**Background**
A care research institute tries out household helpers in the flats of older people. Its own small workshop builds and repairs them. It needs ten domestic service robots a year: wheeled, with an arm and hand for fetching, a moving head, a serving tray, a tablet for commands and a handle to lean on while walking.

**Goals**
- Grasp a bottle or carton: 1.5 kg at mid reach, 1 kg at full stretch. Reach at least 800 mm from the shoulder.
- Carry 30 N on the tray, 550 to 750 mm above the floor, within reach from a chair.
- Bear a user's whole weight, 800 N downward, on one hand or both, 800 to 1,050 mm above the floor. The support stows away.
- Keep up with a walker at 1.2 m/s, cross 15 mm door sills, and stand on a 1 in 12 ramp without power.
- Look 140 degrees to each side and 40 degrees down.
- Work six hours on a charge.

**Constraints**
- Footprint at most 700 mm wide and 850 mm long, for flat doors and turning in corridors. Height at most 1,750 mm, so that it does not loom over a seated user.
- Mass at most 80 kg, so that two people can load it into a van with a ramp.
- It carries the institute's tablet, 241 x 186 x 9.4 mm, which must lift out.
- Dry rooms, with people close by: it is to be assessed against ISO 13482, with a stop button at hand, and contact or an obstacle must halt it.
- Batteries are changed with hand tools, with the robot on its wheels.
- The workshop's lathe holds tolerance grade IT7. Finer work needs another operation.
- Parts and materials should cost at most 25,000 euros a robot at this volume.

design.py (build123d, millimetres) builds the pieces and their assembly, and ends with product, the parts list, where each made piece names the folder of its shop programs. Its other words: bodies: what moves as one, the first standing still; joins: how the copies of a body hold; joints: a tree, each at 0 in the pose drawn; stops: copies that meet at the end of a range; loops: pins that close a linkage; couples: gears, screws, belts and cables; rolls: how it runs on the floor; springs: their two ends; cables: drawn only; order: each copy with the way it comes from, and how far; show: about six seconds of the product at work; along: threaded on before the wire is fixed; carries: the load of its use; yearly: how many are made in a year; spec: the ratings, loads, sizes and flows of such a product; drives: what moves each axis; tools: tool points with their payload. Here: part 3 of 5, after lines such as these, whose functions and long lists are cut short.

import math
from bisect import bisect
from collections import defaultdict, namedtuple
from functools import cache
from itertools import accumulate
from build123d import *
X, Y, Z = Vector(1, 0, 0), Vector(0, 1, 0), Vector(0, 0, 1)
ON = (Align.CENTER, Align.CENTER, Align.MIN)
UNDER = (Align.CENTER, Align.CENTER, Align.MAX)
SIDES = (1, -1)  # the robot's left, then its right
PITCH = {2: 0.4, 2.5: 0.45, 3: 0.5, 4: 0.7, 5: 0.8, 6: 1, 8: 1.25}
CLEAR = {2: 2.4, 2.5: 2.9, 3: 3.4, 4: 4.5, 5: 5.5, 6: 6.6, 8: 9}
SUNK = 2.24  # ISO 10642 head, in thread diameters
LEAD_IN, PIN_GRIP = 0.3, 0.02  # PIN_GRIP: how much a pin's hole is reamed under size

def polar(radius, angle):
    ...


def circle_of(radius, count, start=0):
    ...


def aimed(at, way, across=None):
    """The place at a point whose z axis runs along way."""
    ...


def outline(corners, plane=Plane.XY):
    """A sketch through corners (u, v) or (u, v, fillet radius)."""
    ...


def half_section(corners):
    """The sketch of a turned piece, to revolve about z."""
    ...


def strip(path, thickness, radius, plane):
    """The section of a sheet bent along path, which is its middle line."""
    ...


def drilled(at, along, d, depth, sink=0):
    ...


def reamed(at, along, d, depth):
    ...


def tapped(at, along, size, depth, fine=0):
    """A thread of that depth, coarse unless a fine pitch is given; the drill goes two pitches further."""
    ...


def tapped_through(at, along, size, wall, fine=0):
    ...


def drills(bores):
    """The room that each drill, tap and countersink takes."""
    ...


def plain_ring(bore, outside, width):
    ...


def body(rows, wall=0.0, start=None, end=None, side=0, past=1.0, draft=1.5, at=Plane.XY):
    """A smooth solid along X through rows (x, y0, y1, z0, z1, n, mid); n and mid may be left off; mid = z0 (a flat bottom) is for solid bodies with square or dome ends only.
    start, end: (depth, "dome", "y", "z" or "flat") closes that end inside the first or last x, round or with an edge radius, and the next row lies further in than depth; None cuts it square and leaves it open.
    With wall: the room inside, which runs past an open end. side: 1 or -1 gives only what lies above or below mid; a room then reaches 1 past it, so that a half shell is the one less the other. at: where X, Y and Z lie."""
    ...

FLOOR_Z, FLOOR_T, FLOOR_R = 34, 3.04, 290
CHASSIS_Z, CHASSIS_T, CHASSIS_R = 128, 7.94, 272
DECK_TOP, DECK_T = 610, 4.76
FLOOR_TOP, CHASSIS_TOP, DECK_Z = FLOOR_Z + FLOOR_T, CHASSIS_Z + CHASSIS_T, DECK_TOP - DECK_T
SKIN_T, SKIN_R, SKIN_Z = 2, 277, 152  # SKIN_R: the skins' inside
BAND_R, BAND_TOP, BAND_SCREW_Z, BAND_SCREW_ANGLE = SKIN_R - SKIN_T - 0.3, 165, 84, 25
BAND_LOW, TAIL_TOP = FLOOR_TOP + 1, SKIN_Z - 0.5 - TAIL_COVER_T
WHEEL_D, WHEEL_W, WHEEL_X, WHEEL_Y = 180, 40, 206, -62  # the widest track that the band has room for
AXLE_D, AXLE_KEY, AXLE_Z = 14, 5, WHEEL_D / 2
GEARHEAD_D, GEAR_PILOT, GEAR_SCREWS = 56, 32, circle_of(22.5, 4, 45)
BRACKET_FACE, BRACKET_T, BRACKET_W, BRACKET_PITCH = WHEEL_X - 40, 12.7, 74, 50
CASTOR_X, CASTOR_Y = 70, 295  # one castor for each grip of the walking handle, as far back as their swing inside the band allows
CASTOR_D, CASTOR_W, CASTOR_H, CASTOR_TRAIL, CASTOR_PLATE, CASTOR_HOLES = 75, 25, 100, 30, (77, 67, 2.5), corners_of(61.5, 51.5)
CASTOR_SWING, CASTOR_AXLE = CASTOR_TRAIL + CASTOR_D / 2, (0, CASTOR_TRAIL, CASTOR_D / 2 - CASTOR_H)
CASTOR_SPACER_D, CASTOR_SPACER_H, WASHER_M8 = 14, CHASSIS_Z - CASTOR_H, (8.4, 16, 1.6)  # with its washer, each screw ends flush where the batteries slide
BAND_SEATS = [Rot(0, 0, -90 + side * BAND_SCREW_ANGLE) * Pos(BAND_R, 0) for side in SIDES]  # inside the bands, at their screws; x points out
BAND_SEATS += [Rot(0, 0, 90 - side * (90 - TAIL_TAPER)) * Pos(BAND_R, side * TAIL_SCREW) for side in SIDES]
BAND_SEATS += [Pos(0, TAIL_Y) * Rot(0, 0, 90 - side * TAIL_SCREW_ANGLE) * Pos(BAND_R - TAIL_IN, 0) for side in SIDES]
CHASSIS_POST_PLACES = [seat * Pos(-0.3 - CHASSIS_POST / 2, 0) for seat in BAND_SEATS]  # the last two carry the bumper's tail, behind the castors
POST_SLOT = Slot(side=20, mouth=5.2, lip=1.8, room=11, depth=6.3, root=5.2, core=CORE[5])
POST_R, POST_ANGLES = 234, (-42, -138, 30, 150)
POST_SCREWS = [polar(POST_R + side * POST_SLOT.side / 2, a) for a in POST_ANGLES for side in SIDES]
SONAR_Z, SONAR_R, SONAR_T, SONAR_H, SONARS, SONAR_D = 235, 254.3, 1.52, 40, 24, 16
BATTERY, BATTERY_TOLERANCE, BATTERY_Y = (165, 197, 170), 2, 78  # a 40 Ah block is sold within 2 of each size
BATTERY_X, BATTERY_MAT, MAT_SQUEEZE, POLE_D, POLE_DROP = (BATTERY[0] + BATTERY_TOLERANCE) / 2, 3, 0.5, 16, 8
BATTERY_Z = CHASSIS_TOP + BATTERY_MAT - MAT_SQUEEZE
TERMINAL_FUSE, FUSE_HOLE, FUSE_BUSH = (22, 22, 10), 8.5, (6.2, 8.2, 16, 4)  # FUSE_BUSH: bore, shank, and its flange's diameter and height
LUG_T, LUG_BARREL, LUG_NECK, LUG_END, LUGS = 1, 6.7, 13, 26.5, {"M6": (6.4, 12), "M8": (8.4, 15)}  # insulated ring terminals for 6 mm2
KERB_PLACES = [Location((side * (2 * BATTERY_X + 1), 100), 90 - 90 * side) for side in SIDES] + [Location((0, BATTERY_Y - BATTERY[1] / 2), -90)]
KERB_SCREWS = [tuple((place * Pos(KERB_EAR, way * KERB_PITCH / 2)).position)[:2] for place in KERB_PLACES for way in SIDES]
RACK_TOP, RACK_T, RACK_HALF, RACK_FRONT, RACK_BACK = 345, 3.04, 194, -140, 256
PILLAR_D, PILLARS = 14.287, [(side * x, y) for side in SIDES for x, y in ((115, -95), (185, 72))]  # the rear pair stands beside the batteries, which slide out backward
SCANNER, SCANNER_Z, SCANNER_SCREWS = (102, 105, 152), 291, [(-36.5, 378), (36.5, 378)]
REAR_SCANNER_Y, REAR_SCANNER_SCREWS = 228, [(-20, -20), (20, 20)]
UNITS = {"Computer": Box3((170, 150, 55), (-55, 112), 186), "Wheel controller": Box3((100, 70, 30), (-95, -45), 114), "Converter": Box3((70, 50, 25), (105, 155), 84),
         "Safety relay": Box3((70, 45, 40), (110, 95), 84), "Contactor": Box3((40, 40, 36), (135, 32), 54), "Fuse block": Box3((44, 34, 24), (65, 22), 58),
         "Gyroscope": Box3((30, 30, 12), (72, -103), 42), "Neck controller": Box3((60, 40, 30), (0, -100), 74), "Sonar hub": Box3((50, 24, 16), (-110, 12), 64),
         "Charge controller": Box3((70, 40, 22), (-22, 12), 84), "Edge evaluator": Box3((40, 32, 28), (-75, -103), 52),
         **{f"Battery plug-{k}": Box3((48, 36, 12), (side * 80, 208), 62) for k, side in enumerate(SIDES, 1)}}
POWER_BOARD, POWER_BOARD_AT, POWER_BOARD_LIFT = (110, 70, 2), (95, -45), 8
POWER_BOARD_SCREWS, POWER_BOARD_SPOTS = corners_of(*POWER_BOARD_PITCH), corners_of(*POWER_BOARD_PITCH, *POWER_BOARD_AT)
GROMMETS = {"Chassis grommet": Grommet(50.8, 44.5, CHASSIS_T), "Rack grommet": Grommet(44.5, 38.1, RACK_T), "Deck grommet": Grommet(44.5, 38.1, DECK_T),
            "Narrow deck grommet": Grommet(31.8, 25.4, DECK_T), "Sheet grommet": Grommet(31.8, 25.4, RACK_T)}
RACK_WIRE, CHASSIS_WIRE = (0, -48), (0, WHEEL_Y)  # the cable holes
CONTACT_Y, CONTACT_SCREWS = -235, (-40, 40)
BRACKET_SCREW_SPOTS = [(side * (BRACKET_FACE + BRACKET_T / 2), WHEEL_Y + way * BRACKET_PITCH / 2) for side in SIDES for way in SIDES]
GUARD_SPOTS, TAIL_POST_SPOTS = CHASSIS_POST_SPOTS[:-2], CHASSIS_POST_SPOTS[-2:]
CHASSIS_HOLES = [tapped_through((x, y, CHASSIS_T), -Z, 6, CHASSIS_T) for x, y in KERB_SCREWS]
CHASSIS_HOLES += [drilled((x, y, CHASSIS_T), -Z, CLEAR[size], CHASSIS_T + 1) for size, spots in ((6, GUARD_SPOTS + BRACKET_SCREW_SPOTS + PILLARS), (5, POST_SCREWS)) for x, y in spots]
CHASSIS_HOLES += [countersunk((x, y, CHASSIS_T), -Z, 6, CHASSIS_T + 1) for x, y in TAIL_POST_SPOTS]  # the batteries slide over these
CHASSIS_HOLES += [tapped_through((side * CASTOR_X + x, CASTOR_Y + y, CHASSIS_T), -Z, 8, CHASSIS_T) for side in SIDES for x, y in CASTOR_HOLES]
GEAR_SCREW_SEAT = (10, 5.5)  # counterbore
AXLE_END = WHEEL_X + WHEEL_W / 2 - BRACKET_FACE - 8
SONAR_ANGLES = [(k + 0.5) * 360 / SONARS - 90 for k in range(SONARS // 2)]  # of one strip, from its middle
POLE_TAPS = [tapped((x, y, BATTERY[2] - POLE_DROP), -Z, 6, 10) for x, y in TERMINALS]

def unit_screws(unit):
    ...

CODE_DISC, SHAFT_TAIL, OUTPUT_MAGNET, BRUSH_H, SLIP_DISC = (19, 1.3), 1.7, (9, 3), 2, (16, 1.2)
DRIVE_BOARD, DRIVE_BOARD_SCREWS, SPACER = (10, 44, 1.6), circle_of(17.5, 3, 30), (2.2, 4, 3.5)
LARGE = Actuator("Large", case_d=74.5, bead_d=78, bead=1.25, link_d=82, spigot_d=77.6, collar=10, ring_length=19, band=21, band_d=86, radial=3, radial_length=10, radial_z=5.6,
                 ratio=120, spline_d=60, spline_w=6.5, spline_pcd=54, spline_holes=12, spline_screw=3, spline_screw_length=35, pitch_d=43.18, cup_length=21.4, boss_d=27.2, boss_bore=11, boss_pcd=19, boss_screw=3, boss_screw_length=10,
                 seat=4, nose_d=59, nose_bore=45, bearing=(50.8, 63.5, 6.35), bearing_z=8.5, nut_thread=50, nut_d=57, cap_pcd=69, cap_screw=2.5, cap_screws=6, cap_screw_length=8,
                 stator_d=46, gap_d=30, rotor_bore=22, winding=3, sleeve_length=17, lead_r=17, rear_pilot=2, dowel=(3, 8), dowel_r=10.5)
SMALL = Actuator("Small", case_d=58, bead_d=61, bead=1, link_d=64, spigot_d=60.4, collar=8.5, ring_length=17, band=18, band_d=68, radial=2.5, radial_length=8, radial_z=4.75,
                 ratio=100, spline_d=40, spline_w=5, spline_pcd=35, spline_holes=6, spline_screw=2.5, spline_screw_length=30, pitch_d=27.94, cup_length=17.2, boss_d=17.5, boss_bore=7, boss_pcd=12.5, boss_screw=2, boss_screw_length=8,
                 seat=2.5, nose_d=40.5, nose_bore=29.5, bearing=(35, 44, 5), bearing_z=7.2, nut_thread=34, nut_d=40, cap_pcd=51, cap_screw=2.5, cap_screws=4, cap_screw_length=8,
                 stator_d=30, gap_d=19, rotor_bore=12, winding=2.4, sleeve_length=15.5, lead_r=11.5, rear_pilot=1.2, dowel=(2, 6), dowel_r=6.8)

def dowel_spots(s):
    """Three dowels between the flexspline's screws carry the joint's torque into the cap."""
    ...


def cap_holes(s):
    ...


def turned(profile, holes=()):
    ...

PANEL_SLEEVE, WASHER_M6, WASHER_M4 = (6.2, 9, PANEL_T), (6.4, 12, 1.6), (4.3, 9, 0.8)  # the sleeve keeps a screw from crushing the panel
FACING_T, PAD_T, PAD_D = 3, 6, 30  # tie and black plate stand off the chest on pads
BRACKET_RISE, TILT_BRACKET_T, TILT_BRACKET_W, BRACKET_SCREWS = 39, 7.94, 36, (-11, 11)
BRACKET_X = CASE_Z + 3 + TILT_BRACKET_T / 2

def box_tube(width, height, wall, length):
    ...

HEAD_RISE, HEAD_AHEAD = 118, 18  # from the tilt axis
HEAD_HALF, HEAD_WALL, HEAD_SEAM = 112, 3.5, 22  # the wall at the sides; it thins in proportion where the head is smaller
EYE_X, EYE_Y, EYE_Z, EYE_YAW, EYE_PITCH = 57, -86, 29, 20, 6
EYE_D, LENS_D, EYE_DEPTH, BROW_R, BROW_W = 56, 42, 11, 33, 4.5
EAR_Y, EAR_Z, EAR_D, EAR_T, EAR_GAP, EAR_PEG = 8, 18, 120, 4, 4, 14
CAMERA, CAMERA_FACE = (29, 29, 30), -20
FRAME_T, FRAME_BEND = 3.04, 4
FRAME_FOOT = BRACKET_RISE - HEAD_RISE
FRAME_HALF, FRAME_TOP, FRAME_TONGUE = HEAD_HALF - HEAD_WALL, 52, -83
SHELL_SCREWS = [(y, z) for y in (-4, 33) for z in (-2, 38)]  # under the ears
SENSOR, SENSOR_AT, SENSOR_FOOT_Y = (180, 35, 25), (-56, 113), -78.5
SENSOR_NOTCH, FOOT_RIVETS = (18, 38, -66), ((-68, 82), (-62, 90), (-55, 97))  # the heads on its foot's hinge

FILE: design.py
def make_ear():
    """A disc on a slit peg, whose barb snaps in behind the shell's wall and is ramped to push in; z = 0 is the shell's side."""
    peg, behind = EAR_PEG / 2, -HEAD_WALL - 0.1
    with BuildPart() as ear:
        revolve(outline([(0, EAR_GAP + EAR_T + 1), (EAR_D / 2, EAR_GAP + EAR_T, 2), (EAR_D / 2, EAR_GAP, 1), (peg + 8, EAR_GAP), (peg + 8, 0), (peg + 5, 0), (peg + 5, EAR_GAP), (peg, EAR_GAP), (peg, behind),
                         (peg + 0.45, behind), (peg + 0.55, behind - 0.5), (peg - 0.2, behind - 3), (peg - 1.2, behind - 3), (peg - 1.2, EAR_GAP), (0, EAR_GAP)], Plane.XZ), Axis.Z)
        with Locations((0, 0, EAR_GAP)):
            with PolarLocations(peg, 6):
                Box(5, 2.5, 20, align=UNDER, mode=Mode.SUBTRACT)
    return ear.part


EYE_POSTS = circle_of(EYE_D / 2 - 3.5, 2, 90)


def make_eye_ring():
    """Translucent; lit from behind by the eye board."""
    with BuildPart() as ring:
        inner, rim, roof = LENS_D / 2 + 0.2, EYE_D / 2, -1.2
        revolve(outline([(inner - 1.7, -EYE_DEPTH), (inner, -EYE_DEPTH), (inner, roof), (rim - 1.2, roof), (rim - 1.2, 4 - EYE_DEPTH), (rim, 4 - EYE_DEPTH), (rim, 0.5, 2.5), (inner, 3.2, 1.2),
                         (inner, 0), (inner - 1.7, 0)], Plane.XZ), Axis.Z)
        with Locations(*[(x, y, -EYE_DEPTH) for x, y in EYE_POSTS]):
            Cylinder(2.6, EYE_DEPTH + roof, align=ON)
            Hole(0.9, 8)
    return ring.part


def make_eye_lens():
    """Smoked acrylic, which the camera looks through."""
    with BuildPart() as lens:
        Cylinder(LENS_D / 2, FACING_T, align=ON)
    return lens.part


EYE_BOARD, EYE_PLUG = (36, 58, 1.6), polar(23.5, 205)  # the plug lies beside the inner corner


def make_eye_board():
    with BuildPart() as board:
        add(plain_ring(*EYE_BOARD))
        with Locations(*EYE_POSTS):
            Hole(1.2, 5)
    return board.part


CAMERA_SCREWS = [(side * EYE_X + dx, EYE_Z + dx) for side in SIDES for dx in (-10, 10)]
FRAME_WIRE = (0, 16)  # x and z of the cable hole in the upright
FRAME_FOOT_SCREWS = [(side * BRACKET_X, HEAD_AHEAD + y) for side in SIDES for y in BRACKET_SCREWS]
FRAME_TAPS = [tapped_through((side * FRAME_HALF, y, z), -X * side, 3, FRAME_T) for side in SIDES for y, z in SHELL_SCREWS]
FRAME_TAPS += [tapped_through((0, SENSOR_FOOT_Y, FRAME_TOP), -Z, 3, FRAME_T)]


def make_head_frame():
    """One bent plate: an upright for both cameras, a foot, a cheek for each side of the shell, and a tongue for the depth sensor."""
    upright, cheek, low, high = CAMERA_FACE + FRAME_T / 2, FRAME_HALF - FRAME_T / 2, -9, 44
    with BuildPart() as frame:
        extrude(strip([(-cheek, 40), (-cheek, upright), (cheek, upright), (cheek, 40)], FRAME_T, FRAME_BEND, Plane.XY.offset(low)), high - low, dir=Z)
        foot = [(HEAD_AHEAD + 22, FRAME_FOOT + FRAME_T / 2), (upright, FRAME_FOOT + FRAME_T / 2), (upright, 0)]
        extrude(strip(foot, FRAME_T, FRAME_BEND, Plane.YZ), BRACKET_X + 7, both=True)
        extrude(strip([(upright, 0), (upright, FRAME_TOP - FRAME_T / 2), (FRAME_TONGUE, FRAME_TOP - FRAME_T / 2)], FRAME_T, FRAME_BEND, Plane.YZ), 10, both=True)
        with Locations(*[aimed((x, upright, z), Y) for x, z in CAMERA_SCREWS]):
            Hole(CLEAR[3] / 2, FRAME_T)
        with Locations(aimed((FRAME_WIRE[0], upright, FRAME_WIRE[1]), Y)):
            Hole(GROMMETS["Sheet grommet"].hole / 2, FRAME_T)
        with Locations(*[aimed((side * cheek, EAR_Y, EAR_Z), X) for side in SIDES]):
            Hole(EAR_PEG / 2 + 2, FRAME_T)
        with Locations(*[(x, y, FRAME_FOOT) for x, y in FRAME_FOOT_SCREWS]):
            Hole(CLEAR[4] / 2, FRAME_T + 1)
        add(drills(FRAME_TAPS), mode=Mode.SUBTRACT)
    return frame.part


CAMERA_TAPS = [tapped((d, d, 0), Z, 3, 6) for d in (-10, 10)]


def make_camera():
    """Its back lies on z = 0 and it looks along +z."""
    with BuildPart() as camera:
        Box(*CAMERA, align=ON)
        Cylinder(13, CAMERA[2] + 14, align=ON)
        add(drills(CAMERA_TAPS), mode=Mode.SUBTRACT)
    return camera.part


def make_depth_sensor():
    """The bar on its hinged foot, in the head's coordinates."""
    length, depth, height = SENSOR
    with BuildPart() as sensor:
        with BuildSketch(Plane.XZ.offset(-SENSOR_AT[0])):
            with Locations((0, SENSOR_AT[1])):
                RectangleRounded(length, height, 11)
        extrude(amount=depth / 2, both=True)
        fillet(sensor.edges().filter_by(Plane.XZ), 3)
        extrude(outline([(-56, FRAME_TOP), (-56, 86, 4), (-46, 102), (-62, 102), (-74, 84, 6), (-74, FRAME_TOP + 4), (-83, FRAME_TOP + 4), (-83, FRAME_TOP)], Plane.YZ), 7, both=True)
        with Locations(*[aimed((x, SENSOR_AT[0] - depth / 2, SENSOR_AT[1]), -Y) for x in (-30, 15, 45)]):
            Hole(6, 1.5)  # projector, colour camera, infrared camera
        with BuildSketch(Plane.XZ.offset(depth / 2 - SENSOR_AT[0])):
            with Locations((30, SENSOR_AT[1])):
                RectangleRounded(50, 16, 3)  # the cameras' window
            with Locations(*[(side * 75, SENSOR_AT[1]) for side in SIDES]):
                with GridLocations(0, 3, 1, 3):
                    SlotOverall(8, 1.2)  # microphones
        extrude(amount=-0.6, mode=Mode.SUBTRACT)
        with Locations(*[aimed((side * 7, y, z), X * side) for side in SIDES for y, z in FOOT_RIVETS]):
            Cylinder(2.2, 1, align=ON)
        with Locations((0, SENSOR_FOOT_Y, FRAME_TOP)):
            Hole(CLEAR[3] / 2, 5)
    return sensor.part



ARM_AT = (-214, 15)
J1_Z, SHOULDER_RISE, SHOULDER_OFFSET, UPPER_ARM, FOREARM, FOREARM_OFFSET = 772, 118.5, 2, 410, 207, 10
WRIST_BEND, WRIST_LEG, WRIST_R = 55, 42, 40
POSE = {"J1": 19.5, "J2": 4.5, "J3": -136, "J4": -132, "J5": 179, "J6": 178}
LINK_WALL, SHAFT_WALL, SHOULDER_WALL = 2.8, 4.5, 9  # the slim shafts of forearm and shoulder carry the bending
SPAR, SPAR_WALL, SPAR_START, SPAR_Z, SPAR_SEATS = (38.1, 12.7), 2.4, 50, 22.5, (45, 15)  # the box tube in the upper arm, and how long it is bonded at each end and at the middle
COUPLER, COUPLER_AT = (24, 16, 5), (UPPER_ARM, -19.5, 30)
ALONG_Z = Plane(origin=(0, 0, 0), x_dir=(0, 0, 1), z_dir=(0, 1, 0))  # rows run up z; their y is x and their z is y

FOOT_H, FOOT_FLANGE, FOOT_SCREWS = 22, 8, circle_of(27, 4, 45)
BASE_HEIGHT = J1_Z - DECK_TOP
CONTROLLER, CONTROLLER_SCREWS = (36, 44, 76), circle_of(27, 2, 0)
BASE_TUBE, BASE_LENGTH = (82.55, 2.3), BASE_HEIGHT - LARGE.collar - FOOT_FLANGE
BASE_PLUGS, BASE_PLUG_D, BASE_PLUG_Z = (-15, 15), (12, 8), 62  # angles and sizes of its sockets for supply and USB, neither of which takes the other's plug
SHOULDER_SKIRT = 24  # round up to here, over the connecting ring
SHOULDER_ROWS = [(-20, -41, 41, -41, 41, 2), (SHOULDER_SKIRT, -41, 41, -41, 41, 2), (33, -36, 41, -40, 40, 2), (41, -20, 41, -38, 38, 2.1), (50, -2, 41, -36, 36, 2.3),
                 (62, 7, 42, -35, 35, 2.5), (76, 10, 42, -35, 35, 2.7), (95, 11, 42, -36, 36, 2.8), (SHOULDER_RISE, 11, 42, -38, 38, 3)]
UPPER_ROWS = [(0, -39, 39, 12, 36, 3.2), (48, -34, 34, 11.5, 39, 2.8), (100, -27, 27, 2, 41, 2.2), (UPPER_ARM / 2, -25, 25, -4, 42, 2.1)]
UPPER_ROWS += [(UPPER_ARM - x, *rest) for x, *rest in UPPER_ROWS[-2::-1]]
FOREARM_ROWS = [(0, -38, 38, -44, -12, 2.8), (48, -34, 34, -45, -11.5, 2.5), (90, -28, 28, -38, -2, 2.2), (125, -24, 24, -28, 13, 2), (150, -25, 25, -21, 28, 2),
                (170, -29, 29, -20, 38, 2), (186, -32, 32, -22, 42, 2), (FOREARM - SMALL.collar, -32, 32, -22, 42, 2)]
MOTOR_BARREL, OUTPUT_BARREL, BARREL_EDGE = 50, 39, 19

LINK_FRAMES = {"J1": Pos(*ARM_AT, J1_Z), "J2": Pos(-SHOULDER_OFFSET, 0, SHOULDER_RISE) * Rot(0, -90, 0), "J3": Pos(UPPER_ARM, 0, 0),
               "J4": Pos(FOREARM, 0, FOREARM_OFFSET) * Rot(0, 90, 0)}
LINK_FRAMES["J5"] = LINK_FRAMES["J6"] = Pos(0, 0, WRIST_LEG) * Rot(0, WRIST_BEND, 0) * Pos(0, 0, WRIST_LEG)
FLIP = Rot(180, 0, 0)


def barrel(depth, wall=0):
    """The round end of a link, over a large actuator that stands on z = 0."""
    radius, start = LARGE.link_d / 2 - wall, LARGE.collar - bool(wall)
    with BuildPart() as end:
        revolve(outline([(0, start), (radius, start), (radius, depth - wall, BARREL_EDGE - wall), (0, depth - wall)], Plane.XZ), Axis.Z)
    return end.part

def socket(size):
    """The room for a connecting ring's spigot and its glue, with a lead-in."""
    r = size.spigot_d / 2 + 0.1
    with BuildPart() as room:
        revolve(outline([(0, 0), (r + 0.4, 0), (r + 0.4, size.collar), (r, size.collar + 0.4), (r, size.ring_length + 0.5), (r - 2, size.ring_length + 2.5), (0, size.ring_length + 2.5)], Plane.XZ), Axis.Z)
    return room.part


BASE_HOLES = [drilled((*polar(BASE_TUBE[0] / 2, a), BASE_PLUG_Z - FOOT_FLANGE), (*polar(-1, a), 0), d + 0.2, 2 * BASE_TUBE[1]) for a, d in zip(BASE_PLUGS, BASE_PLUG_D)]


def make_arm_base():
    """Stands on the flange of the arm's foot and holds the arm's controller."""
    with BuildPart() as base:
        add(plain_ring(BASE_TUBE[0] - 2 * BASE_TUBE[1], BASE_TUBE[0], BASE_LENGTH))
        add(drills(BASE_HOLES), mode=Mode.SUBTRACT)
    return base.part


FOOT_PROFILE = [(20, 0, 0.5), (LARGE.link_d / 2, 0, 0.5), (LARGE.link_d / 2, FOOT_FLANGE), (LARGE.spigot_d / 2, FOOT_FLANGE), (LARGE.spigot_d / 2, FOOT_H, 0.5), (20, FOOT_H, 0.5)]
FOOT_HOLES = [tapped((x, y, 0), Z, 6, 14) for x, y in FOOT_SCREWS] + [tapped((x, y, FOOT_H), -Z, 3, 8) for x, y in CONTROLLER_SCREWS]


def make_arm_foot():
    return turned(FOOT_PROFILE, FOOT_HOLES)


def make_arm_controller():
    with BuildPart() as unit:
        Box(*CONTROLLER, align=ON)
        Box(64, 20, 2, align=ON)
        with Locations(*CONTROLLER_SCREWS):
            Hole(CLEAR[3] / 2, 4)
    return unit.part


def make_arm_socket(d):
    """A keyed panel socket with its plug in; z = 0 is the wall's outside."""
    return turned([(0, -9), (d / 2, -9), (d / 2, 0), (d / 2 + 2, 0), (d / 2 + 2, 3), (d / 2 + 1, 3), (d / 2 + 1, 16, 2), (0, 16)])


def make_shoulder():
    top = LINK_FRAMES["J2"] * FLIP
    with BuildPart() as link:
        add(body(SHOULDER_ROWS, draft=0, at=ALONG_Z))
        split(bisect_by=Plane.XY.offset(LARGE.collar))
        add(barrel(MOTOR_BARREL).moved(top))
        add(body(SHOULDER_ROWS, SHOULDER_WALL, draft=0, at=ALONG_Z, past=0.5), mode=Mode.SUBTRACT)
        Cylinder(LARGE.link_d / 2 - LINK_WALL - 0.6, SHOULDER_SKIRT, align=ON, mode=Mode.SUBTRACT)  # room for the cap screws
        add(barrel(MOTOR_BARREL, LINK_WALL).moved(top), mode=Mode.SUBTRACT)
        add([socket(LARGE), socket(LARGE).moved(top)], mode=Mode.SUBTRACT)
    return link.part


def make_upper_arm():
    """One of two like halves, which are bonded on the spar and butt at its middle."""
    middle = UPPER_ARM / 2
    with BuildPart() as link:
        add(body(UPPER_ROWS, draft=0))
        split(bisect_by=Plane.YZ.offset(middle), keep=Keep.BOTTOM)
        add(barrel(OUTPUT_BARREL))
        with BuildPart(mode=Mode.SUBTRACT):
            add(body(UPPER_ROWS, LINK_WALL, draft=0))
            split(bisect_by=Plane.YZ.offset(SPAR_START + SPAR_SEATS[0]))
            split(bisect_by=Plane.YZ.offset(middle - SPAR_SEATS[1]), keep=Keep.BOTTOM)
        with Locations(aimed((SPAR_START - 0.3, 0, SPAR_Z), X, Y)):
            Box(SPAR[0] + 0.3, SPAR[1] + 0.3, middle, align=ON, mode=Mode.SUBTRACT)
            Box(SPAR[0] - 2 * SPAR_WALL, SPAR[1] - SPAR_WALL, SPAR_START / 2, align=UNDER, mode=Mode.SUBTRACT)  # the cable's way
        add([barrel(OUTPUT_BARREL, LINK_WALL), socket(LARGE)], mode=Mode.SUBTRACT)
    return link.part


def make_arm_spar():
    return box_tube(*SPAR, SPAR_WALL, UPPER_ARM - 2 * SPAR_START)


def make_bus_coupler():
    """A mated plug and socket in the cable between shoulder and elbow."""
    with BuildPart() as coupler:
        Box(*COUPLER)
        fillet(coupler.edges().filter_by(Axis.X), 1)
    return coupler.part


def make_forearm():
    with BuildPart() as link:
        add(body(FOREARM_ROWS, draft=0))
        add(barrel(MOTOR_BARREL).moved(FLIP))
        add(body(FOREARM_ROWS, SHAFT_WALL, draft=0), mode=Mode.SUBTRACT)
        add(barrel(MOTOR_BARREL, LINK_WALL).moved(FLIP), mode=Mode.SUBTRACT)
        add([socket(LARGE).moved(FLIP), socket(SMALL).moved(LINK_FRAMES["J4"] * FLIP)], mode=Mode.SUBTRACT)
    return link.part


def make_wrist_link():
    straight, far = WRIST_LEG - WRIST_R * math.tan(math.radians(WRIST_BEND / 2)), LINK_FRAMES["J5"] * FLIP
    with BuildPart() as link:
        with BuildSketch(Plane.XY.offset(straight)) as wall:
            Circle(SMALL.link_d / 2)
            Circle(SMALL.link_d / 2 - LINK_WALL, mode=Mode.SUBTRACT)
        revolve(axis=Axis((WRIST_R, 0, straight), Y), revolution_arc=WRIST_BEND)
        for end in (Location(), far):
            extrude(wall.sketch.moved(end), SMALL.collar - straight)
            add(socket(SMALL).moved(end), mode=Mode.SUBTRACT)
    return link.part


# ---------------------------------------------------------------- hand

PALM_ROWS = [(SMALL.collar, -32, 32, -32, 32, (2, 2), 0), (20, -32, 32, -32, 32, (2, 2), 0), (38, -37, 37, -38, 37, (2, 2.3), -3), (60, -44, 44, -48, 47, (1.9, 2.8), -12),
             (84, -47, 47, -52, 54, (1.8, 3.2), -20), (108, -46, 46, -51, 55, (1.8, 3.2), -22)]
PALM_ROOM = 88
FINGER_SPLAY, FINGER_Z = 14, 102
FINGER_SEATS = [(0, 33, 0), (23, -28, -168), (-23, -28, 168)]  # x, y, and the way that the finger's back faces
FINGER_FRAMES = [Pos(x, y, FINGER_Z) * Rot(0, 0, turn) * Rot(-FINGER_SPLAY, 0, 0) for x, y, turn in FINGER_SEATS]
FLANGE_D, FLANGE_T, FLANGE_SCREWS = 42, 4, [polar(16.5, a) for a in (30, 150, 210, 330)]  # FLANGE_D: over the corners of its six sides
COLLAR, SCREW_WELL = ((14.8, 8.5, 4), (18, 6.5, 2)), 5  # the blend from knuckle to flange, as (r, z, fillet), and the wells that the screws lie in
KNUCKLE_D, KNUCKLE_GAP, KNUCKLE = 28, 16.6, (-4, 18)  # the first pivot, as (y, z) over the flange
SCREW_Y, STEM_D, STEM_LENGTH, MOTOR_SCREWS = 6.5, 18, 22, (-5.75, 5.75)
NUT_REST = ((KNUCKLE_GAP, 14), (7, 19))  # widths and heights of the rest behind the nut, which takes the rod's side load
NUT_D, NUT_LENGTH, NUT_EYE, NUT_SLOT, FINGER_THREAD, SCREW_END = 7, 34, 3, 2.5, 4, 27
SEGMENT, TIP, HEEL, ROD_LENGTH, ROD_W, ROD_T, ROD_EYE = 44, 46, 4, 44, 3.2, 1.9, 2.2
SEGMENT_W, TIP_W, TONGUE_W, TIP_CURL = 24, 21, 12, 45
FINGER_SHUT, FINGER_OPEN, FINGER_POSE = 34, -26, 27  # inward from the flange's axis
PAD_Y, SEGMENT_BACK, TIP_BACK = -6.5, ((15, 13), (10.5, SEGMENT - 9)), ((8.5, 10), (1, TIP))
NAIL, FINGER_MOTOR_LENGTH, NYLON_GRIP = (22, 12, 2), 34, 0.02
NAIL_SCREWS, SEGMENT_PAD_Z = [(-5, 0), (5, 0)], 21
FINGER_EDGE, SCALLOP, BACK_SEAM = 2, (30, 2, 20), (0.8, 0.4)  # SCALLOP: radius, depth and lean of the scoops beside the pad; BACK_SEAM: width and depth
HAND_BOARD_D, HAND_BOARD_Z, HAND_BOARD_SCREWS = 50, 38, circle_of(21, 3, 30)  # all its sockets face the wrist
FINGER_PLUGS = [polar(19, a) for a in (90, -40, -140)]


def make_palm():
    with BuildPart() as palm:
        add(body(PALM_ROWS, draft=0, at=ALONG_Z))
        with BuildPart(mode=Mode.SUBTRACT):
            add(body(PALM_ROWS, LINK_WALL, draft=0, at=ALONG_Z))
            split(bisect_by=Plane.XY.offset(PALM_ROOM), keep=Keep.BOTTOM)
        add(socket(SMALL), mode=Mode.SUBTRACT)
        with BuildPart():  # three ribs for the hand's board
            with Locations(*[Location((x, y, HAND_BOARD_Z), (0, 0, math.degrees(math.atan2(y, x)))) for x, y in HAND_BOARD_SCREWS]):
                with Locations((10, 0, 0)):
                    Box(26, 6, 8, align=ON)
                Hole(0.9, 7)
            add(body(PALM_ROWS, LINK_WALL / 2, draft=0, at=ALONG_Z), mode=Mode.INTERSECT)
        for frame in FINGER_FRAMES:
            with Locations(frame):
                Cylinder(FLANGE_D / 2 + 12, 30, align=ON, mode=Mode.SUBTRACT)
                with Locations((0, SCREW_Y, 0)):
                    Hole(STEM_D / 2 + 0.3, 20)
                with Locations(*FLANGE_SCREWS):
                    Hole(0.9, 7.5)
    return palm.part


def make_hand_board():
    with BuildPart() as board:
        Cylinder(HAND_BOARD_D / 2, 1.6, align=ON)
        with Locations(*HAND_BOARD_SCREWS):
            Hole(1.2, 5)
    return board.part


def make_finger_base():
    """Flange, knuckle, and the stem that guides the nut and carries the motor."""
    y, z = KNUCKLE
    with BuildPart() as base:
        Cylinder(KNUCKLE_D / 2, z + 9, align=ON)
        extrude(outline([(-15, 0), (15, 0), (15, 11, 4), (y + 5, z + 8.5, 8), (-14, z + 8.5, 8), (-15, 8)], Plane.YZ), KNUCKLE_D, both=True, mode=Mode.INTERSECT)
        (_, closed), (rest_w, rest_h) = NUT_REST
        revolve(outline([(0, FLANGE_T), (0, closed), (KNUCKLE_D / 2, closed), *COLLAR, (COLLAR[1][0], FLANGE_T)], Plane.XZ), Axis.Z)
        back = SCREW_Y + 2.3
        extrude(outline([(-KNUCKLE_D, FLANGE_T), (back, FLANGE_T), (back, closed), (KNUCKLE_D, closed), (KNUCKLE_D, 2 * z), (-KNUCKLE_D, 2 * z)], Plane.YZ), KNUCKLE_GAP / 2, both=True, mode=Mode.SUBTRACT)
        with BuildSketch():
            with Locations((0, back)):
                Rectangle(rest_w, KNUCKLE_D, align=(Align.CENTER, Align.MIN))
            Circle(KNUCKLE_D / 2, mode=Mode.INTERSECT)
        extrude(amount=rest_h)
        with Locations(*[(*spot, FLANGE_T) for spot in FLANGE_SCREWS]):
            Cylinder(SCREW_WELL / 2, 2 * z, align=ON, mode=Mode.SUBTRACT)
        extrude(outline([(x, y, 4) for x, y in circle_of(FLANGE_D / 2, 6, 30)]), FLANGE_T, dir=Z)
        with Locations((0, SCREW_Y, 0)):
            Cylinder(STEM_D / 2, STEM_LENGTH, align=UNDER)
            Hole(NUT_D / 2 + 0.15, 40)
            with Locations(*[(x, 0) for x in MOTOR_SCREWS]):
                Hole(CLEAR[2] / 2, 40)
        with Locations(*FLANGE_SCREWS):
            Hole(1.25, 10)
        with Locations(aimed((0, *KNUCKLE), X)):
            Hole((3 - NYLON_GRIP) / 2, KNUCKLE_D)
    return base.part


SPRING_X, SPRING_R, SPRING_WIRE, SPRING_LEG = (3.4, 6), 2.2, 0.5, 13


def make_finger_segment():
    """The first segment, about its own pivot: z runs along the finger, y out of its back."""
    with BuildPart() as segment:
        extrude(outline([(-9, -9, 8.9), (9, -9, 8.9), (9, 0), (*SEGMENT_BACK[0], 3), SEGMENT_BACK[1], (8.5, SEGMENT + 8.5, 8), (-9, SEGMENT + 8.5, 8)], Plane.YZ), SEGMENT_W / 2, both=True)
        fillet([e for e in segment.faces().filter_by(Plane.YZ).edges() if e.center().Y > 0 and e.center().Z > 1], FINGER_EDGE)
        radius, depth, lean = SCALLOP
        with Locations(*[Pos(side * SEGMENT_W / 2, -9, SEGMENT_PAD_Z) * Rot(0, 0, -side * lean) * aimed((side * (radius - depth), 0, 0), Y) for side in SIDES]):
            Cylinder(radius, 14, mode=Mode.SUBTRACT)
        with Locations(sum((Vector(0, *corner) for corner in SEGMENT_BACK), Vector()) / 2):
            Box(SEGMENT_W, 2 * BACK_SEAM[1], BACK_SEAM[0], mode=Mode.SUBTRACT)
        with BuildSketch(Plane.YZ.offset(KNUCKLE_GAP / 2 - 0.3)) as relief:
            Circle(12)
            with Locations((0, 9)):
                Rectangle(40, 30, align=(Align.CENTER, Align.MAX))
        extrude(amount=5, mode=Mode.SUBTRACT)
        extrude(mirror(relief.sketch, Plane.YZ, mode=Mode.PRIVATE), 5, dir=-X, mode=Mode.SUBTRACT)
        tunnel = [(-2, -12), (20, -12), (20, 13.5), (13, 13.5), (8.8, SEGMENT - 8), (1, SEGMENT - 8), (1, 10), (3.5, 4), (3.5, -3)]
        extrude(outline(tunnel, Plane.YZ), NUT_D / 2 + 0.3, both=True, mode=Mode.SUBTRACT)
        with Locations((0, 0, SEGMENT - 8.5)):
            Box(TONGUE_W + 0.6, 30, 30, align=ON, mode=Mode.SUBTRACT)
        with Locations((SPRING_X[0] - 0.3, SPRING_R + SPRING_WIRE / 2, SEGMENT - SPRING_LEG - 1)):
            Box(3.2, 5, SPRING_LEG, align=(Align.MIN, Align.MAX, Align.MIN), mode=Mode.SUBTRACT)
        with BuildSketch(Plane.YZ):  # the heel pin runs in this slot, whose ends stop the tip
            with BuildLine(mode=Mode.PRIVATE) as arc:
                CenterArc((0, SEGMENT), HEEL, 2.8, TIP_CURL - 5.6)
            SlotArc(arc.wire(), 2.4)
            Circle(1.6)
        extrude(amount=SEGMENT_W, both=True, mode=Mode.SUBTRACT)
        with Locations(aimed((0, 0, SEGMENT), X)):
            Hole((3 - NYLON_GRIP) / 2, SEGMENT_W)
    return segment.part


TIP_SLOPE = (Vector(0, *TIP_BACK[1]) - Vector(0, *TIP_BACK[0])).normalized()
NAIL_FRAME = aimed(Vector(0, *TIP_BACK[0]) + TIP_SLOPE * 21, TIP_SLOPE.cross(X), TIP_SLOPE) * Pos(0, 0, -1.2)


def make_finger_tip():
    with BuildPart() as tip:
        extrude(outline([(PAD_Y, 13), (0, 9), *TIP_BACK, (PAD_Y, TIP)], Plane.YZ), TIP_W / 2, both=True)
        extrude(outline([(-TIP_W / 2, 0), (TIP_W / 2, 0), (TIP_W / 2, TIP, 8), (-TIP_W / 2, TIP, 8)], Plane.XZ), 12, both=True, mode=Mode.INTERSECT)
        back = max(tip.faces(), key=lambda f: f.normal_at().Y)
        fillet([e for e in back.edges() if e.center().Z > TIP_BACK[0][1] + 1], FINGER_EDGE)
        extrude(outline([(PAD_Y, -7.5, 6.4), (7.8, -7.5, 7.4), (7.8, 12), (PAD_Y, 14)], Plane.YZ), TONGUE_W / 2, both=True)
        extrude(outline([(-4.5, -9), (10, -9), (10, 7), (0, 7), (-4.5, -3)], Plane.YZ), ROD_T / 2 + 0.3, both=True, mode=Mode.SUBTRACT)
        extrude(outline([(8.6, -7.8), (10.2, -7.8), TIP_BACK[0], (7, TIP_BACK[0][1])], Plane.YZ), TONGUE_W / 2, both=True)  # the flap that closes the joint's back
        extrude(outline([(-9, -9), (3.2, -9), (3.2, 2), (SPRING_R + SPRING_WIRE / 2, 3), (SPRING_R + SPRING_WIRE / 2, SPRING_LEG + 1), (-2.5, SPRING_LEG + 1), (-2.5, 4), (-9, 4)],
                        Plane.YZ.offset(SPRING_X[0] - 0.3)), 3.2, dir=X, mode=Mode.SUBTRACT)
        with BuildSketch(Plane(NAIL_FRAME)):
            SlotOverall(NAIL[0] + 0.3, NAIL[1] + 0.3)
        extrude(amount=3, mode=Mode.SUBTRACT)
        with Locations(*[NAIL_FRAME * Pos(spot) for spot in NAIL_SCREWS]):
            Hole(0.9, 5)
        with Locations(aimed((0, 0, 0), X)):
            Hole(1.6, TIP_W)
        with Locations(aimed((0, HEEL, 0), X)):
            Hole((2 - NYLON_GRIP) / 2, TONGUE_W)
    return tip.part


def make_finger_nail():
    with BuildPart() as nail:
        with BuildSketch():
            SlotOverall(*NAIL[:2])
            with Locations(*NAIL_SCREWS):
                Circle(1.2, mode=Mode.SUBTRACT)
        extrude(amount=NAIL[2])
    return nail.part


def make_finger_pad():
    with BuildPart() as pad:
        with BuildSketch():
            RectangleRounded(TIP_W - 2, 28, 7)
        extrude(amount=NAIL[2])
    return pad.part


def make_finger_rod():
    with BuildPart() as rod:
        with BuildSketch():
            with Locations((0, 0), (ROD_LENGTH, 0)):
                Circle(ROD_EYE)
            Rectangle(ROD_LENGTH, ROD_W, align=(Align.MIN, Align.CENTER))
        extrude(amount=ROD_T)
        add(drills(ROD_HOLES), mode=Mode.SUBTRACT)
    return rod.part


ROD_HOLES = [drilled((x, 0, ROD_T), -Z, 2.1, ROD_T + 1) for x in (0, ROD_LENGTH)]
NUT_PROFILE = [(0, NUT_EYE), (NUT_D / 2, NUT_EYE, 0.5), (NUT_D / 2, NUT_EYE - NUT_LENGTH, 0.5), (0, NUT_EYE - NUT_LENGTH)]
NUT_HOLES = [tapped((0, 0, NUT_EYE - NUT_LENGTH), Z, FINGER_THREAD, SCREW_END - 2), reamed((-NUT_D / 2, 0, 0), X, 2 - PIN_GRIP, NUT_D + 1)]


def make_finger_nut():
    """Slides in the finger base; its forked end carries the rod's pin at z = 0."""
    with BuildPart() as nut:
        revolve(half_section(NUT_PROFILE), Axis.Z)
        with Locations((0, 0, -NUT_EYE)):
            Box(NUT_SLOT, 2 * NUT_D, 3 * NUT_EYE, align=ON, mode=Mode.SUBTRACT)
        add(drills(NUT_HOLES), mode=Mode.SUBTRACT)
    return nut.part


FINGER_MOTOR_TAPS = [tapped((x, 0, 0), -Z, 2, 5) for x in MOTOR_SCREWS]


def make_finger_motor():
    with BuildPart() as motor:
        Cylinder(8, FINGER_MOTOR_LENGTH, align=UNDER)
        Cylinder(NUT_D / 2, 1.5, align=ON)
        with Locations((0, 0, 1.5)):
            Hole(1.55, 9)
        add(drills(FINGER_MOTOR_TAPS), mode=Mode.SUBTRACT)
    return motor.part


def make_finger_screw():
    with BuildPart() as shaft:
        revolve(half_section([(0, -7), (1.5, -7), (1.5, 2), (FINGER_THREAD / 2, 2), (FINGER_THREAD / 2, SCREW_END, 0.4), (0, SCREW_END)]), Axis.Z)
    return shaft.part


def make_finger_spring():
    """Wound round the tip's pivot, which is x; both legs press toward the finger's back."""
    with BuildPart() as spring:
        with BuildSketch(Plane.YZ.offset(SPRING_X[0])):
            Circle(SPRING_R + SPRING_WIRE / 2)
            Circle(SPRING_R - SPRING_WIRE / 2, mode=Mode.SUBTRACT)
        extrude(amount=SPRING_X[1] - SPRING_X[0])
        with Locations((SPRING_X[0] + 0.4, SPRING_R + 0.02, 0)):
            Cylinder(SPRING_WIRE / 2, SPRING_LEG, align=ON)
        with Locations((SPRING_X[1] - 0.4, SPRING_R + 0.02, 0)):
            Cylinder(SPRING_WIRE / 2, SPRING_LEG, align=UNDER)
    return spring.part


# ---------------------------------------------------------------- standard fasteners

KEY = {2: 1.5, 2.5: 2, 3: 2.5, 4: 3, 5: 4, 6: 5, 8: 6}


def socket_screw(profile, key, top):
    with BuildPart() as screw:
        revolve(half_section(profile), Axis.Z)
        with BuildSketch(Plane.XY.offset(top)):
            RegularPolygon(key / 2, 6, major_radius=False)
        extrude(amount=-0.5 * key, mode=Mode.SUBTRACT)
    return screw.part


def make_cap_screw(d, length):  # ISO 4762
    head = {2: 3.8, 2.5: 4.5, 3: 5.5, 4: 7, 5: 8.5, 6: 10, 8: 13}[d] / 2
    return socket_screw([(0, -length), (d / 2, -length, 0.12 * d), (d / 2, 0), (head, 0), (head, d, 0.1 * d), (0, d)], KEY[d], d)


def make_button_screw(d, length):  # ISO 7380
    head, high = {3: 5.7, 4: 7.6, 6: 10.5, 8: 14}[d] / 2, 0.55 * d
    return socket_screw([(0, -length), (d / 2, -length, 0.12 * d), (d / 2, 0), (head, 0), (head, 0.2 * high), (0.8 * head, 0.7 * high), (0.5 * head, high), (0, high)], 0.64 * d, high)


def make_countersunk_screw(d, length):  # ISO 10642
    head = SUNK * d / 2
    return socket_screw([(0, -length), (d / 2, -length, 0.1 * d), (d / 2, d / 2 - head), (head, 0), (0, 0)], 0.64 * d, 0)


def make_tapping_screw(d, length):
    head, high = {2.2: 4.2, 3.5: 6.6}[d] / 2, 0.8 * d
    return socket_screw([(0, -length), (0.1 * d, -length), (d / 2, 0.8 * d - length), (d / 2, 0), (head, 0), (head, high, 0.3 * d), (0, high)], 0.7 * d, high)


def make_rib_screw():
    return socket_screw([(0, -12), (0.35, -12), (1.75, -9), (1.75, -1.75), (3.5, 0), (0, 0)], 2.4, 0)


def make_nut_m3():  # ISO 4032
    with BuildPart() as nut:
        with BuildSketch():
            RegularPolygon(2.75, 6, major_radius=False)
            Circle(1.5, mode=Mode.SUBTRACT)
        extrude(amount=2.4)
    return nut.part


def make_pin(d, length):
    """Dowels, and spring pins and knurled pins without their slit or knurl"""
    return turned([(0, 0), (d / 2, 0, 0.1 * d), (d / 2, length, 0.1 * d), (0, length)])


def make_slot_nut(slot, d, length):
    """Its shoulders bear on z = 0; the groove runs along x."""
    half, thick, neck = 0.36 * slot.room, 0.8 * (slot.depth - slot.lip), slot.mouth / 2 - 0.2
    side = [(neck, 0.27 * slot.lip), (neck, 0), (half, 0), (half, -0.55 * thick), (half - 0.45 * thick, -thick)]
    with BuildPart() as nut:
        extrude(outline(side + [(-y, z) for y, z in side[::-1]], Plane.YZ), length / 2, both=True)
        Hole(d / 2)
    return nut.part


# ---------------------------------------------------------------- where each copy goes, and in what order
# Every screw into metal is set with medium thread locker, which also seals the actuators' radial holes.
# To change the batteries: rear skin, rear band and rear sonar strip come off, both battery plugs are pulled, both straps are opened, and each block slides out backward with its lead. No tool comes near a pole inside the robot.
# Each actuator's lead is soldered to its slip ring on the bench, and is plugged in before the actuator goes into its link; the lead's slack then coils inside.

places, bodies, joins, joints, couples, drives, loops, stops, springs = defaultdict(list), defaultdict(list), [], [], [], [], [], [], []
HERE = Location()


def point(frame, at=(0, 0, 0)):
    return [round(v, 3) for v in (frame * Pos(*at)).position]


def heading(frame, way=Z):
    return [round(v, 6) for v in ((frame * Pos(*way)).position - frame.position).normalized()]


class Stage:
    """Pieces that are put together in one go, in a frame of their own: the robot, or a group that is built aside."""

    def __init__(self, name, body, frame=HERE):
        self.name, self.body, self.frame, self.steps = name, body, frame, []

    def step(self, names, way, travel, **words):
        self.steps.append({"put": names, **({"from": heading(self.frame, way), "travel": travel} if way is not None and self.steps else {}), **words})

    def copy(self, piece, at=HERE, body=None):
        places[piece].append(self.frame * at)
        bodies[body or self.body].append(name := f"{piece}-{len(places[piece])}")
        return name

    def put(self, piece, at=HERE, way=Z, travel=80, body=None, join=None, to=None, **words):
        name = self.copy(piece, at, body)
        self.step([name], way, travel, **words)
        if join:
            joins.append([name, to, join])
        return name

    def unit(self, parts, at=HERE, way=Z, travel=80):
        """The parts of one bought unit, each with its body."""
        names = [self.copy(piece, at, body) for piece, body in parts]
        self.step(names, way, travel)
        return names

    def each(self, piece, spots, travel=None, body=None):
        """Copies that each come down their own z axis, as screws do."""
        travel = travel or float(piece.rpartition("x")[2]) + 5
        return [self.put(piece, spot, Vector(heading(spot)), travel, body) for spot in spots]

    def grommet(self, piece, at):
        self.put(piece, at, Vector(heading(at)), 20)

    def take(self, group, way=Z, travel=120, **words):
        self.steps.append({"group": group.name, "steps": group.steps})
        self.steps.append({"put": ["@" + group.name], "from": heading(self.frame, way), "travel": travel, **words})


def hinge(name, on, moves, frame, at=(0, 0, 0), axis=Z, kind="hinge", **words):
    joints.append({"name": name, "type": kind, "on": on, "moves": moves, "at": point(frame, at), "axis": heading(frame, axis), **words})


def above(spots, z):
    return [Pos(x, y, z) for x, y in spots]


def below(spots, z):
    return [Pos(x, y, z) * FLIP for x, y in spots]


def sunk_in(bores):
    return [aimed(b.at + b.along * 0.15, -b.along) for b in bores if b.sink]


def bearing(stage, name, at, way, inner_body, outer_body):
    return stage.unit([(f"{name} inner ring", inner_body), (f"{name} outer ring", outer_body)], at, way, 50)


def wheel_drive(side, name):
    drive = Stage(f"{name} drive", "base", aimed((side * BRACKET_FACE, WHEEL_Y, AXLE_Z), X * side, Y * side))
    drive.put("Motor bracket")
    motor, shaft = drive.unit([("Wheel gearmotor", "base"), ("Wheel gearmotor shaft", name)], way=-Z)
    drive.each("Cap screw M5x16", above(GEAR_SCREWS, BRACKET_T - GEAR_SCREW_SEAT[1]))
    drive.put("Drive wheel", Pos(0, 0, WHEEL_X - WHEEL_W / 2 - BRACKET_FACE), body=name)
    drive.put("Axle washer", Pos(0, 0, AXLE_END), body=name)
    drive.each("Cap screw M6x16", above([(0, 0)], AXLE_END + 2), body=name)
    hinge(name, "base", name, HERE, (side * WHEEL_X, WHEEL_Y, AXLE_Z), X)
    drives.append({"joint": name, "by": [motor, shaft], "rated": 8, "peak": 16, "speed": 900, "brake": True})
    return drive


def electronics_rack():
    rack = Stage("electronics", "base")
    rack.put("Rack")
    rack.grommet("Rack grommet", Pos(*RACK_WIRE, RACK_TOP - RACK_T))
    rack.step([rack.copy("Safety scanner", Pos(0, RACK_FRONT, SCANNER_Z)), rack.copy("Safety scanner hood", Pos(0, RACK_FRONT - SCANNER[1] / 2, SCANNER_Z))], -Y, 80)
    rack.each("Cap screw M5x10", [aimed((x, RACK_FRONT + RACK_T, z), Y) for x, z in SCANNER_SCREWS])
    rack.put("Rear scanner", Pos(0, REAR_SCANNER_Y, RACK_TOP))
    rack.each("Button screw M3x8", below([(x, REAR_SCANNER_Y + y) for x, y in REAR_SCANNER_SCREWS], RACK_TOP - RACK_T))
    for name, unit in UNITS.items():
        rack.put(name.partition("-")[0], Pos(*unit.at, RACK_TOP))
        rack.each("Button screw M3x6", above(unit_screws(unit), RACK_TOP + 2))
    rack.each("Power board spacer", above(POWER_BOARD_SPOTS, RACK_TOP), 20)
    rack.put("Power board", Pos(*POWER_BOARD_AT, RACK_TOP + POWER_BOARD_LIFT))
    rack.each("Cap screw M3x16", above(POWER_BOARD_SPOTS, RACK_TOP + POWER_BOARD_LIFT + POWER_BOARD[2]))
    rack.each("Nut M3", below(POWER_BOARD_SPOTS, RACK_TOP - RACK_T), 10)
    return rack


def outward(radius, angle, z):
    return aimed((*polar(radius, angle), z), (*polar(1, angle), 0), Z)


def battery_block(name, frame):
    """A battery with its fuse and both lugs of its lead, screwed and covered on the bench."""
    block = Stage(name, "base", frame)
    battery = block.put("Battery")
    plus, minus = (Pos(tap.at) for tap in POLE_TAPS)
    fuse = block.put("Terminal fuse", plus, travel=30)
    on_fuse = plus * Pos(0, 0, TERMINAL_FUSE[2])
    block.put("Battery lug M8", on_fuse, travel=30)
    block.put("Fuse bush", on_fuse * Pos(0, 0, LUG_T), travel=30)
    block.put("Battery lug M6", minus, travel=30)
    for seat, screw in ((on_fuse * Pos(0, 0, LUG_T + FUSE_BUSH[3]), "Cap screw M6x25"), (minus * Pos(0, 0, LUG_T), "Cap screw M6x10")):
        block.put("Washer M6", seat, travel=30)
        block.each(screw, [seat * Pos(0, 0, WASHER_M6[2])])
    block.put("Plus cover", plus, travel=40, join="press", to=fuse)
    block.put("Minus cover", minus, travel=40, join="press", to=battery)
    return block, battery


def sonar_half(robot, name, facing, posts):
    sonars = Stage(name, "base", Rot(0, 0, facing))
    half = sonars.put("Sonar strip", Pos(0, 0, SONAR_Z))
    joins.extend([sonar, half, "glue"] for sonar in sonars.each("Sonar", [outward(SONAR_R + SONAR_T, a, SONAR_Z) for a in SONAR_ANGLES], 20))
    robot.take(sonars, Y if facing > 0 else Z, 400)
    for piece, out in (("Washer M4", 0), ("Button screw M4x8", WASHER_M4[2])):
        robot.each(piece, [outward(SONAR_R + SONAR_T + out, a, SONAR_Z) for a in posts], 13)

def build_base(robot):
    chassis = robot.put("Chassis plate", Pos(0, 0, CHASSIS_Z))
    robot.grommet("Chassis grommet", Pos(*CHASSIS_WIRE, CHASSIS_Z))
    for side, name in zip(SIDES, ("left wheel", "right wheel")):
        robot.take(wheel_drive(side, name), -Z)
    robot.each("Cap screw M6x20", above(BRACKET_SCREW_SPOTS, CHASSIS_TOP))
    for side, name in zip(SIDES, ("castor", "right castor")):
        castor, wheel = Pos(side * CASTOR_X, CASTOR_Y, CASTOR_H), f"{name} wheel"
        robot.each("Castor spacer", [castor * spot for spot in below(CASTOR_HOLES, CASTOR_SPACER_H)], 40)
        robot.step([robot.copy("Castor plate", castor), robot.copy("Castor fork", castor, name), robot.copy("Castor wheel", castor * aimed(CASTOR_AXLE, X), wheel)], -Z, 60)
        for spot in below(CASTOR_HOLES, -CASTOR_PLATE[2]):
            robot.each("Washer M8", [castor * spot], 20)
            robot.each("Button screw M8x40", [castor * spot * Pos(0, 0, WASHER_M8[2])])
        hinge(name, "base", name, castor)
        hinge(wheel, name, wheel, castor, CASTOR_AXLE, X)
    for place in CHASSIS_POST_PLACES:
        robot.put("Chassis post", place * Pos(0, 0, FLOOR_TOP), -Z)
    robot.each("Cap screw M6x20", above(GUARD_SPOTS, CHASSIS_TOP))
    robot.each("Countersunk screw M6x20", [Pos(0, 0, CHASSIS_Z) * spot for spot in sunk_in(CHASSIS_HOLES)])
    for k, angle in enumerate(POST_ANGLES):
        robot.put("Drum post", Pos(*polar(POST_R, angle), CHASSIS_TOP) * Rot(0, 0, angle))
        robot.each("Cap screw M5x16", below(POST_SCREWS[2 * k : 2 * k + 2], CHASSIS_Z))
    for spot in PILLARS:
        robot.put("Pillar", Pos(*spot, CHASSIS_TOP))
        robot.each("Cap screw M6x20", below([spot], CHASSIS_Z))
    floor = Stage("floor", "base")
    plate = floor.put("Floor plate", Pos(0, 0, FLOOR_Z))
    floor.put("Charge contacts", Pos(0, CONTACT_Y, FLOOR_Z), -Z)
    floor.each("Button screw M4x8", above([(x, CONTACT_Y) for x in CONTACT_SCREWS], FLOOR_TOP))
    floor.put("Bumper", join="glue", to=plate)
    robot.take(floor, -Z)
    robot.each("Button screw M6x12", below(BRACKET_SCREW_SPOTS, FLOOR_Z))
    robot.each("Button screw M6x12", below(TAIL_POST_SPOTS, FLOOR_Z))
    for spot in above(GUARD_SPOTS, FLOOR_Z):
        robot.unit([("Guard foot stud", "base"), ("Guard foot", "base")], spot, -Z, 25)
    for place in KERB_PLACES:
        robot.put("Battery kerb", Pos(0, 0, CHASSIS_TOP) * place, travel=480)
    robot.each("Button screw M6x16", above(KERB_SCREWS, CHASSIS_TOP + CHASSIS_T))
    robot.put("Battery mat", Pos(0, BATTERY_Y, CHASSIS_TOP), travel=480, join="glue", to=chassis)
    for angle in POST_ANGLES:
        robot.put("Slot nut M4", outward(POST_R + POST_SLOT.side - POST_SLOT.lip, angle, SONAR_Z), travel=380)
    sonar_half(robot, "front sonars", -90, POST_ANGLES[:2])
    robot.take(electronics_rack(), travel=320)
    robot.each("Button screw M6x12", above(PILLARS, RACK_TOP))
    for side, name in zip(SIDES, ("left battery", "right battery")):
        frame = Pos(side * BATTERY_X, BATTERY_Y, BATTERY_Z)
        block, battery = battery_block(name, frame)
        robot.take(block, Y, 320)
        strap = robot.put("Battery strap", frame, None, in_place="threaded")
        robot.put("Battery strap buckle", frame, Y, 30)
        joins.extend([strap, held, "tie"] for held in (battery, chassis))
    sonar_half(robot, "rear sonars", 90, POST_ANGLES[2:])
    robot.put("Front band", Rot(0, 0, -90), travel=580)
    tail = Stage("tail", "base")
    tail.put("Tail cover", Pos(0, 0, TAIL_TOP), join="glue", to=tail.put("Rear band"))
    robot.take(tail, travel=580)
    robot.each("Band screw M4x10", [seat * aimed((SKIN_T, 0, BAND_SCREW_Z), X) for seat in BAND_SEATS])


def actuator(name, s, frame, fixed, moving):
    """One joint's drive, with its housing on the body fixed; frame is the housing's."""
    size, rotor = s.name, f"{name} rotor"
    joint = Stage(f"{name} actuator", fixed, frame)
    housing = joint.put(f"{size} housing")
    joint.put(f"{size} seal", Pos(0, 0, s.split + 0.85), travel=30)
    ring = joint.put(f"{size} output ring", travel=30, body=moving)
    inner, outer = bearing(joint, f"{size} output bearing", Pos(0, 0, s.bearing_z), Z, fixed, moving)
    joint.put(f"{size} bearing nut", Pos(0, 0, s.bearing_end), travel=10)
    joint.put(f"{size} cap shim", Pos(0, 0, s.bearing_end), travel=10, body=moving)
    cap = joint.put(f"{size} output cap", travel=20, body=moving)
    joint.each(f"Cap screw M{s.cap_screw}x{s.cap_screw_length}", [Pos(b.at) for b in cap_holes(s)[: s.cap_screws]], body=moving)
    flexspline = joint.put(f"{size} flexspline", way=-Z, travel=45, body=moving)
    centre = Stage(f"{name} centre", moving, frame)
    hub = centre.put(f"{size} clamp hub")
    tube = centre.put(f"{size} centre tube", Pos(0, 0, s.tube_end), -Z, 20, join="glue", to=hub)
    joint.take(centre, -Z, 50)
    joint.each(f"Cap screw M{s.boss_screw}x{s.boss_screw_length}", below(circle_of(s.boss_pcd / 2, 6), s.hub_face), 45, moving)
    dowels = joint.each("Pin {}x{}".format(*s.dowel), above(dowel_spots(s), s.cup_end - s.boss_t + 0.15), 15, moving)
    joins.extend([dowel, cap, "press"] for dowel in dowels)
    joint.put(f"{size} cable bush", Pos(0, 0, s.cup_end + s.hub_pilot), travel=10, body=moving, join="glue", to=cap)
    joint.put(f"{size} circular spline", Pos(0, 0, s.spline_back), -Z, 50)

    spindle = Stage(f"{name} spindle", rotor, frame)
    shaft = spindle.put(f"{size} rotor shaft")
    magnets = spindle.put(f"{size} rotor", Pos(0, 0, s.stack_back), travel=30, join="glue", to=shaft)
    races = [bearing(spindle, "Rotor bearing", Pos(0, 0, z), way, rotor, fixed) for z, way in ((s.front_bearing, Z), (s.rear_bearing, -Z))]
    motor = Stage(f"{name} motor", fixed, frame)
    sleeve = motor.put(f"{size} stator sleeve")
    stator = motor.put(f"{size} stator", way=-Z, travel=25, join="glue", to=sleeve)
    motor.put(f"{size} front shield", travel=15)
    motor.take(spindle, -Z, 40)
    motor.put("Rotor shim", Pos(0, 0, s.back + 1), -Z, 15)
    motor.put(f"{size} rear shield", way=-Z, travel=15)
    generator = motor.put(f"{size} wave generator", travel=15, body=rotor, join="glue", to=shaft)
    joint.take(motor, -Z, 50)
    joint.each(f"Cap screw M{s.spline_screw}x{s.spline_screw_length}", below(circle_of(s.spline_pcd / 2, 6), s.back))
    joint.put("Code disc", Pos(0, 0, s.back - SHAFT_TAIL), -Z, 20, rotor, "glue", shaft)
    joint.each("Board spacer", below(DRIVE_BOARD_SCREWS, s.back), 10)
    wired = Stage(f"{name} board", fixed, frame)
    board = wired.put("Drive board", Pos(0, 0, s.board) * Rot(0, 180, 0))
    wired.put("Slip ring brushes", Pos(0, 0, s.slip) * FLIP, -Z, 15, join="solder", to=board)
    joint.take(wired, -Z, 20)
    joint.each("Cap screw M2x8", below(DRIVE_BOARD_SCREWS, s.slip))
    # The output's magnet and the slip ring's disc are set with low-strength compound, and pull off when the board is changed.
    joint.put("Output magnet", Pos(0, 0, s.slip), -Z, 15, moving, "glue", tube)
    joint.put("Slip ring disc", Pos(0, 0, s.tube_end + SLIP_DISC[1]) * FLIP, -Z, 15, moving, "glue", tube)
    joins.extend([[inner, housing, "press"], [outer, ring, "press"], *([race, shaft, "press"] for race, _ in races)])
    hinge(rotor, fixed, rotor, frame)
    couples.append({"follows": rotor, "drive": name, "ratio": -s.ratio, "between": [generator, flexspline], "unit": True})
    drives.append({"joint": name, "by": [stator, magnets], **({"rated": 12, "peak": 37, "speed": 36} if s is LARGE else {"rated": 3.6, "peak": 7, "speed": 48})})
    return joint


def finger(k, frame):
    name = f"finger {k}"
    tip, rod, nut, screw = (f"{name} {part}" for part in ("tip", "rod", "nut", "screw"))
    knuckle = Pos(0, *KNUCKLE) * Rot(FINGER_POSE, 0, 0)
    joint = knuckle * Pos(0, 0, SEGMENT)
    heel = (joint * Pos(0, HEEL, 0)).position
    eye = Vector(0, SCREW_Y, heel.Z - math.sqrt(ROD_LENGTH**2 - (heel.Y - SCREW_Y) ** 2))
    along, outward = (heel - eye).normalized(), Vector(heading(joint))
    stage, motor_at = Stage(name, "hand", frame), Pos(0, SCREW_Y, -STEM_LENGTH)
    base = stage.put("Finger base")
    motor, shaft = stage.unit([("Finger motor", "hand"), ("Finger lead screw", screw)], motor_at, -Z, 40)
    stage.each("Cap screw M2x30", above([(x, SCREW_Y) for x in MOTOR_SCREWS], FLANGE_T))
    pusher = Stage(f"{name} pusher", nut, frame)
    slider = pusher.put("Finger nut", Pos(eye))
    pusher.put("Finger rod", aimed(eye - X * (ROD_T / 2), X, along), along, 15, rod)
    pusher.put("Pin 2x6", aimed(eye - X * 3, X), X, 12, join="press", to=slider)
    stage.take(pusher, travel=40)
    first = Stage(f"{name} segment", name, frame * knuckle)
    segment = first.put("Finger segment")
    first.put("Finger pad", aimed((0, -9, SEGMENT_PAD_Z), -Y, X), -Y, 10, join="glue", to=segment)
    stage.take(first, along, 70)
    stage.put("Knurled pin 3x26", knuckle * aimed((-13, 0, 0), X), X, 32, join="press", to=base)
    end = Stage(f"{name} end", tip, frame * joint)
    point_of = end.put("Finger tip")
    end.put("Finger pad", aimed((0, PAD_Y, TIP - 16), -Y, X), -Y, 10, join="glue", to=point_of)
    end.put("Finger nail", NAIL_FRAME, Vector(heading(NAIL_FRAME)), 10, join="glue", to=point_of)
    end.each("Tapping screw 2.2x6.5", [NAIL_FRAME * spot for spot in above(NAIL_SCREWS, NAIL[2])])
    spring = end.put("Finger spring", way=X, travel=12)
    stage.take(end, outward, 30)
    stage.put("Knurled pin 3x24", joint * aimed((-SEGMENT_W / 2, 0, 0), X), X, 28, name, "press", segment)
    heel_pin = stage.put("Knurled pin 2x20", joint * aimed((-10, HEEL, 0), X), X, 28, tip, "press", point_of)
    hinge(name, "hand", name, frame * knuckle, axis=X, range=[FINGER_OPEN - FINGER_POSE, FINGER_SHUT - FINGER_POSE])
    hinge(tip, name, tip, frame * joint, axis=X, range=[0, TIP_CURL], after={name: -FINGER_POSE}, holds_by="load")  # it curls round what the open finger has met
    hinge(nut, "hand", nut, frame, eye, kind="slide")
    hinge(rod, nut, rod, frame, eye, X)
    hinge(screw, "hand", screw, frame * motor_at)
    loops.append({"between": [rod, tip], "at": point(frame, heel), "axis": heading(frame, X)})
    couples.append({"follows": screw, "drive": nut, "ratio": -360 / PITCH[FINGER_THREAD], "between": [shaft, slider]})
    stops.extend({"joint": tip, "at": at, "between": [heel_pin, segment]} for at in (0, TIP_CURL))
    springs.append({"copy": spring, "from": [name, point(frame * joint, (SPRING_X[1] - 0.4, SPRING_R, -SPRING_LEG))], "to": [tip, point(frame * joint, (SPRING_X[0] + 0.4, SPRING_R, SPRING_LEG))]})
    drives.append({"joint": name, "by": [motor, shaft], "rated": 1, "peak": 1.6, "speed": 40})
    return stage


# Each arm joint: its actuator, the links before and after it, and its range from the links standing in line.
# The grasp point reaches 920 from the shoulder, and the fingertips come down to 51 above the floor.
ARM = {"J1": (LARGE, "base", "shoulder", None), "J2": (LARGE, "shoulder", "upper arm", 135), "J3": (LARGE, "upper arm", "forearm", 160),
       "J4": (SMALL, "forearm", "wrist 1", None), "J5": (SMALL, "wrist 1", "wrist 2", None), "J6": (SMALL, "wrist 2", "hand", None)}
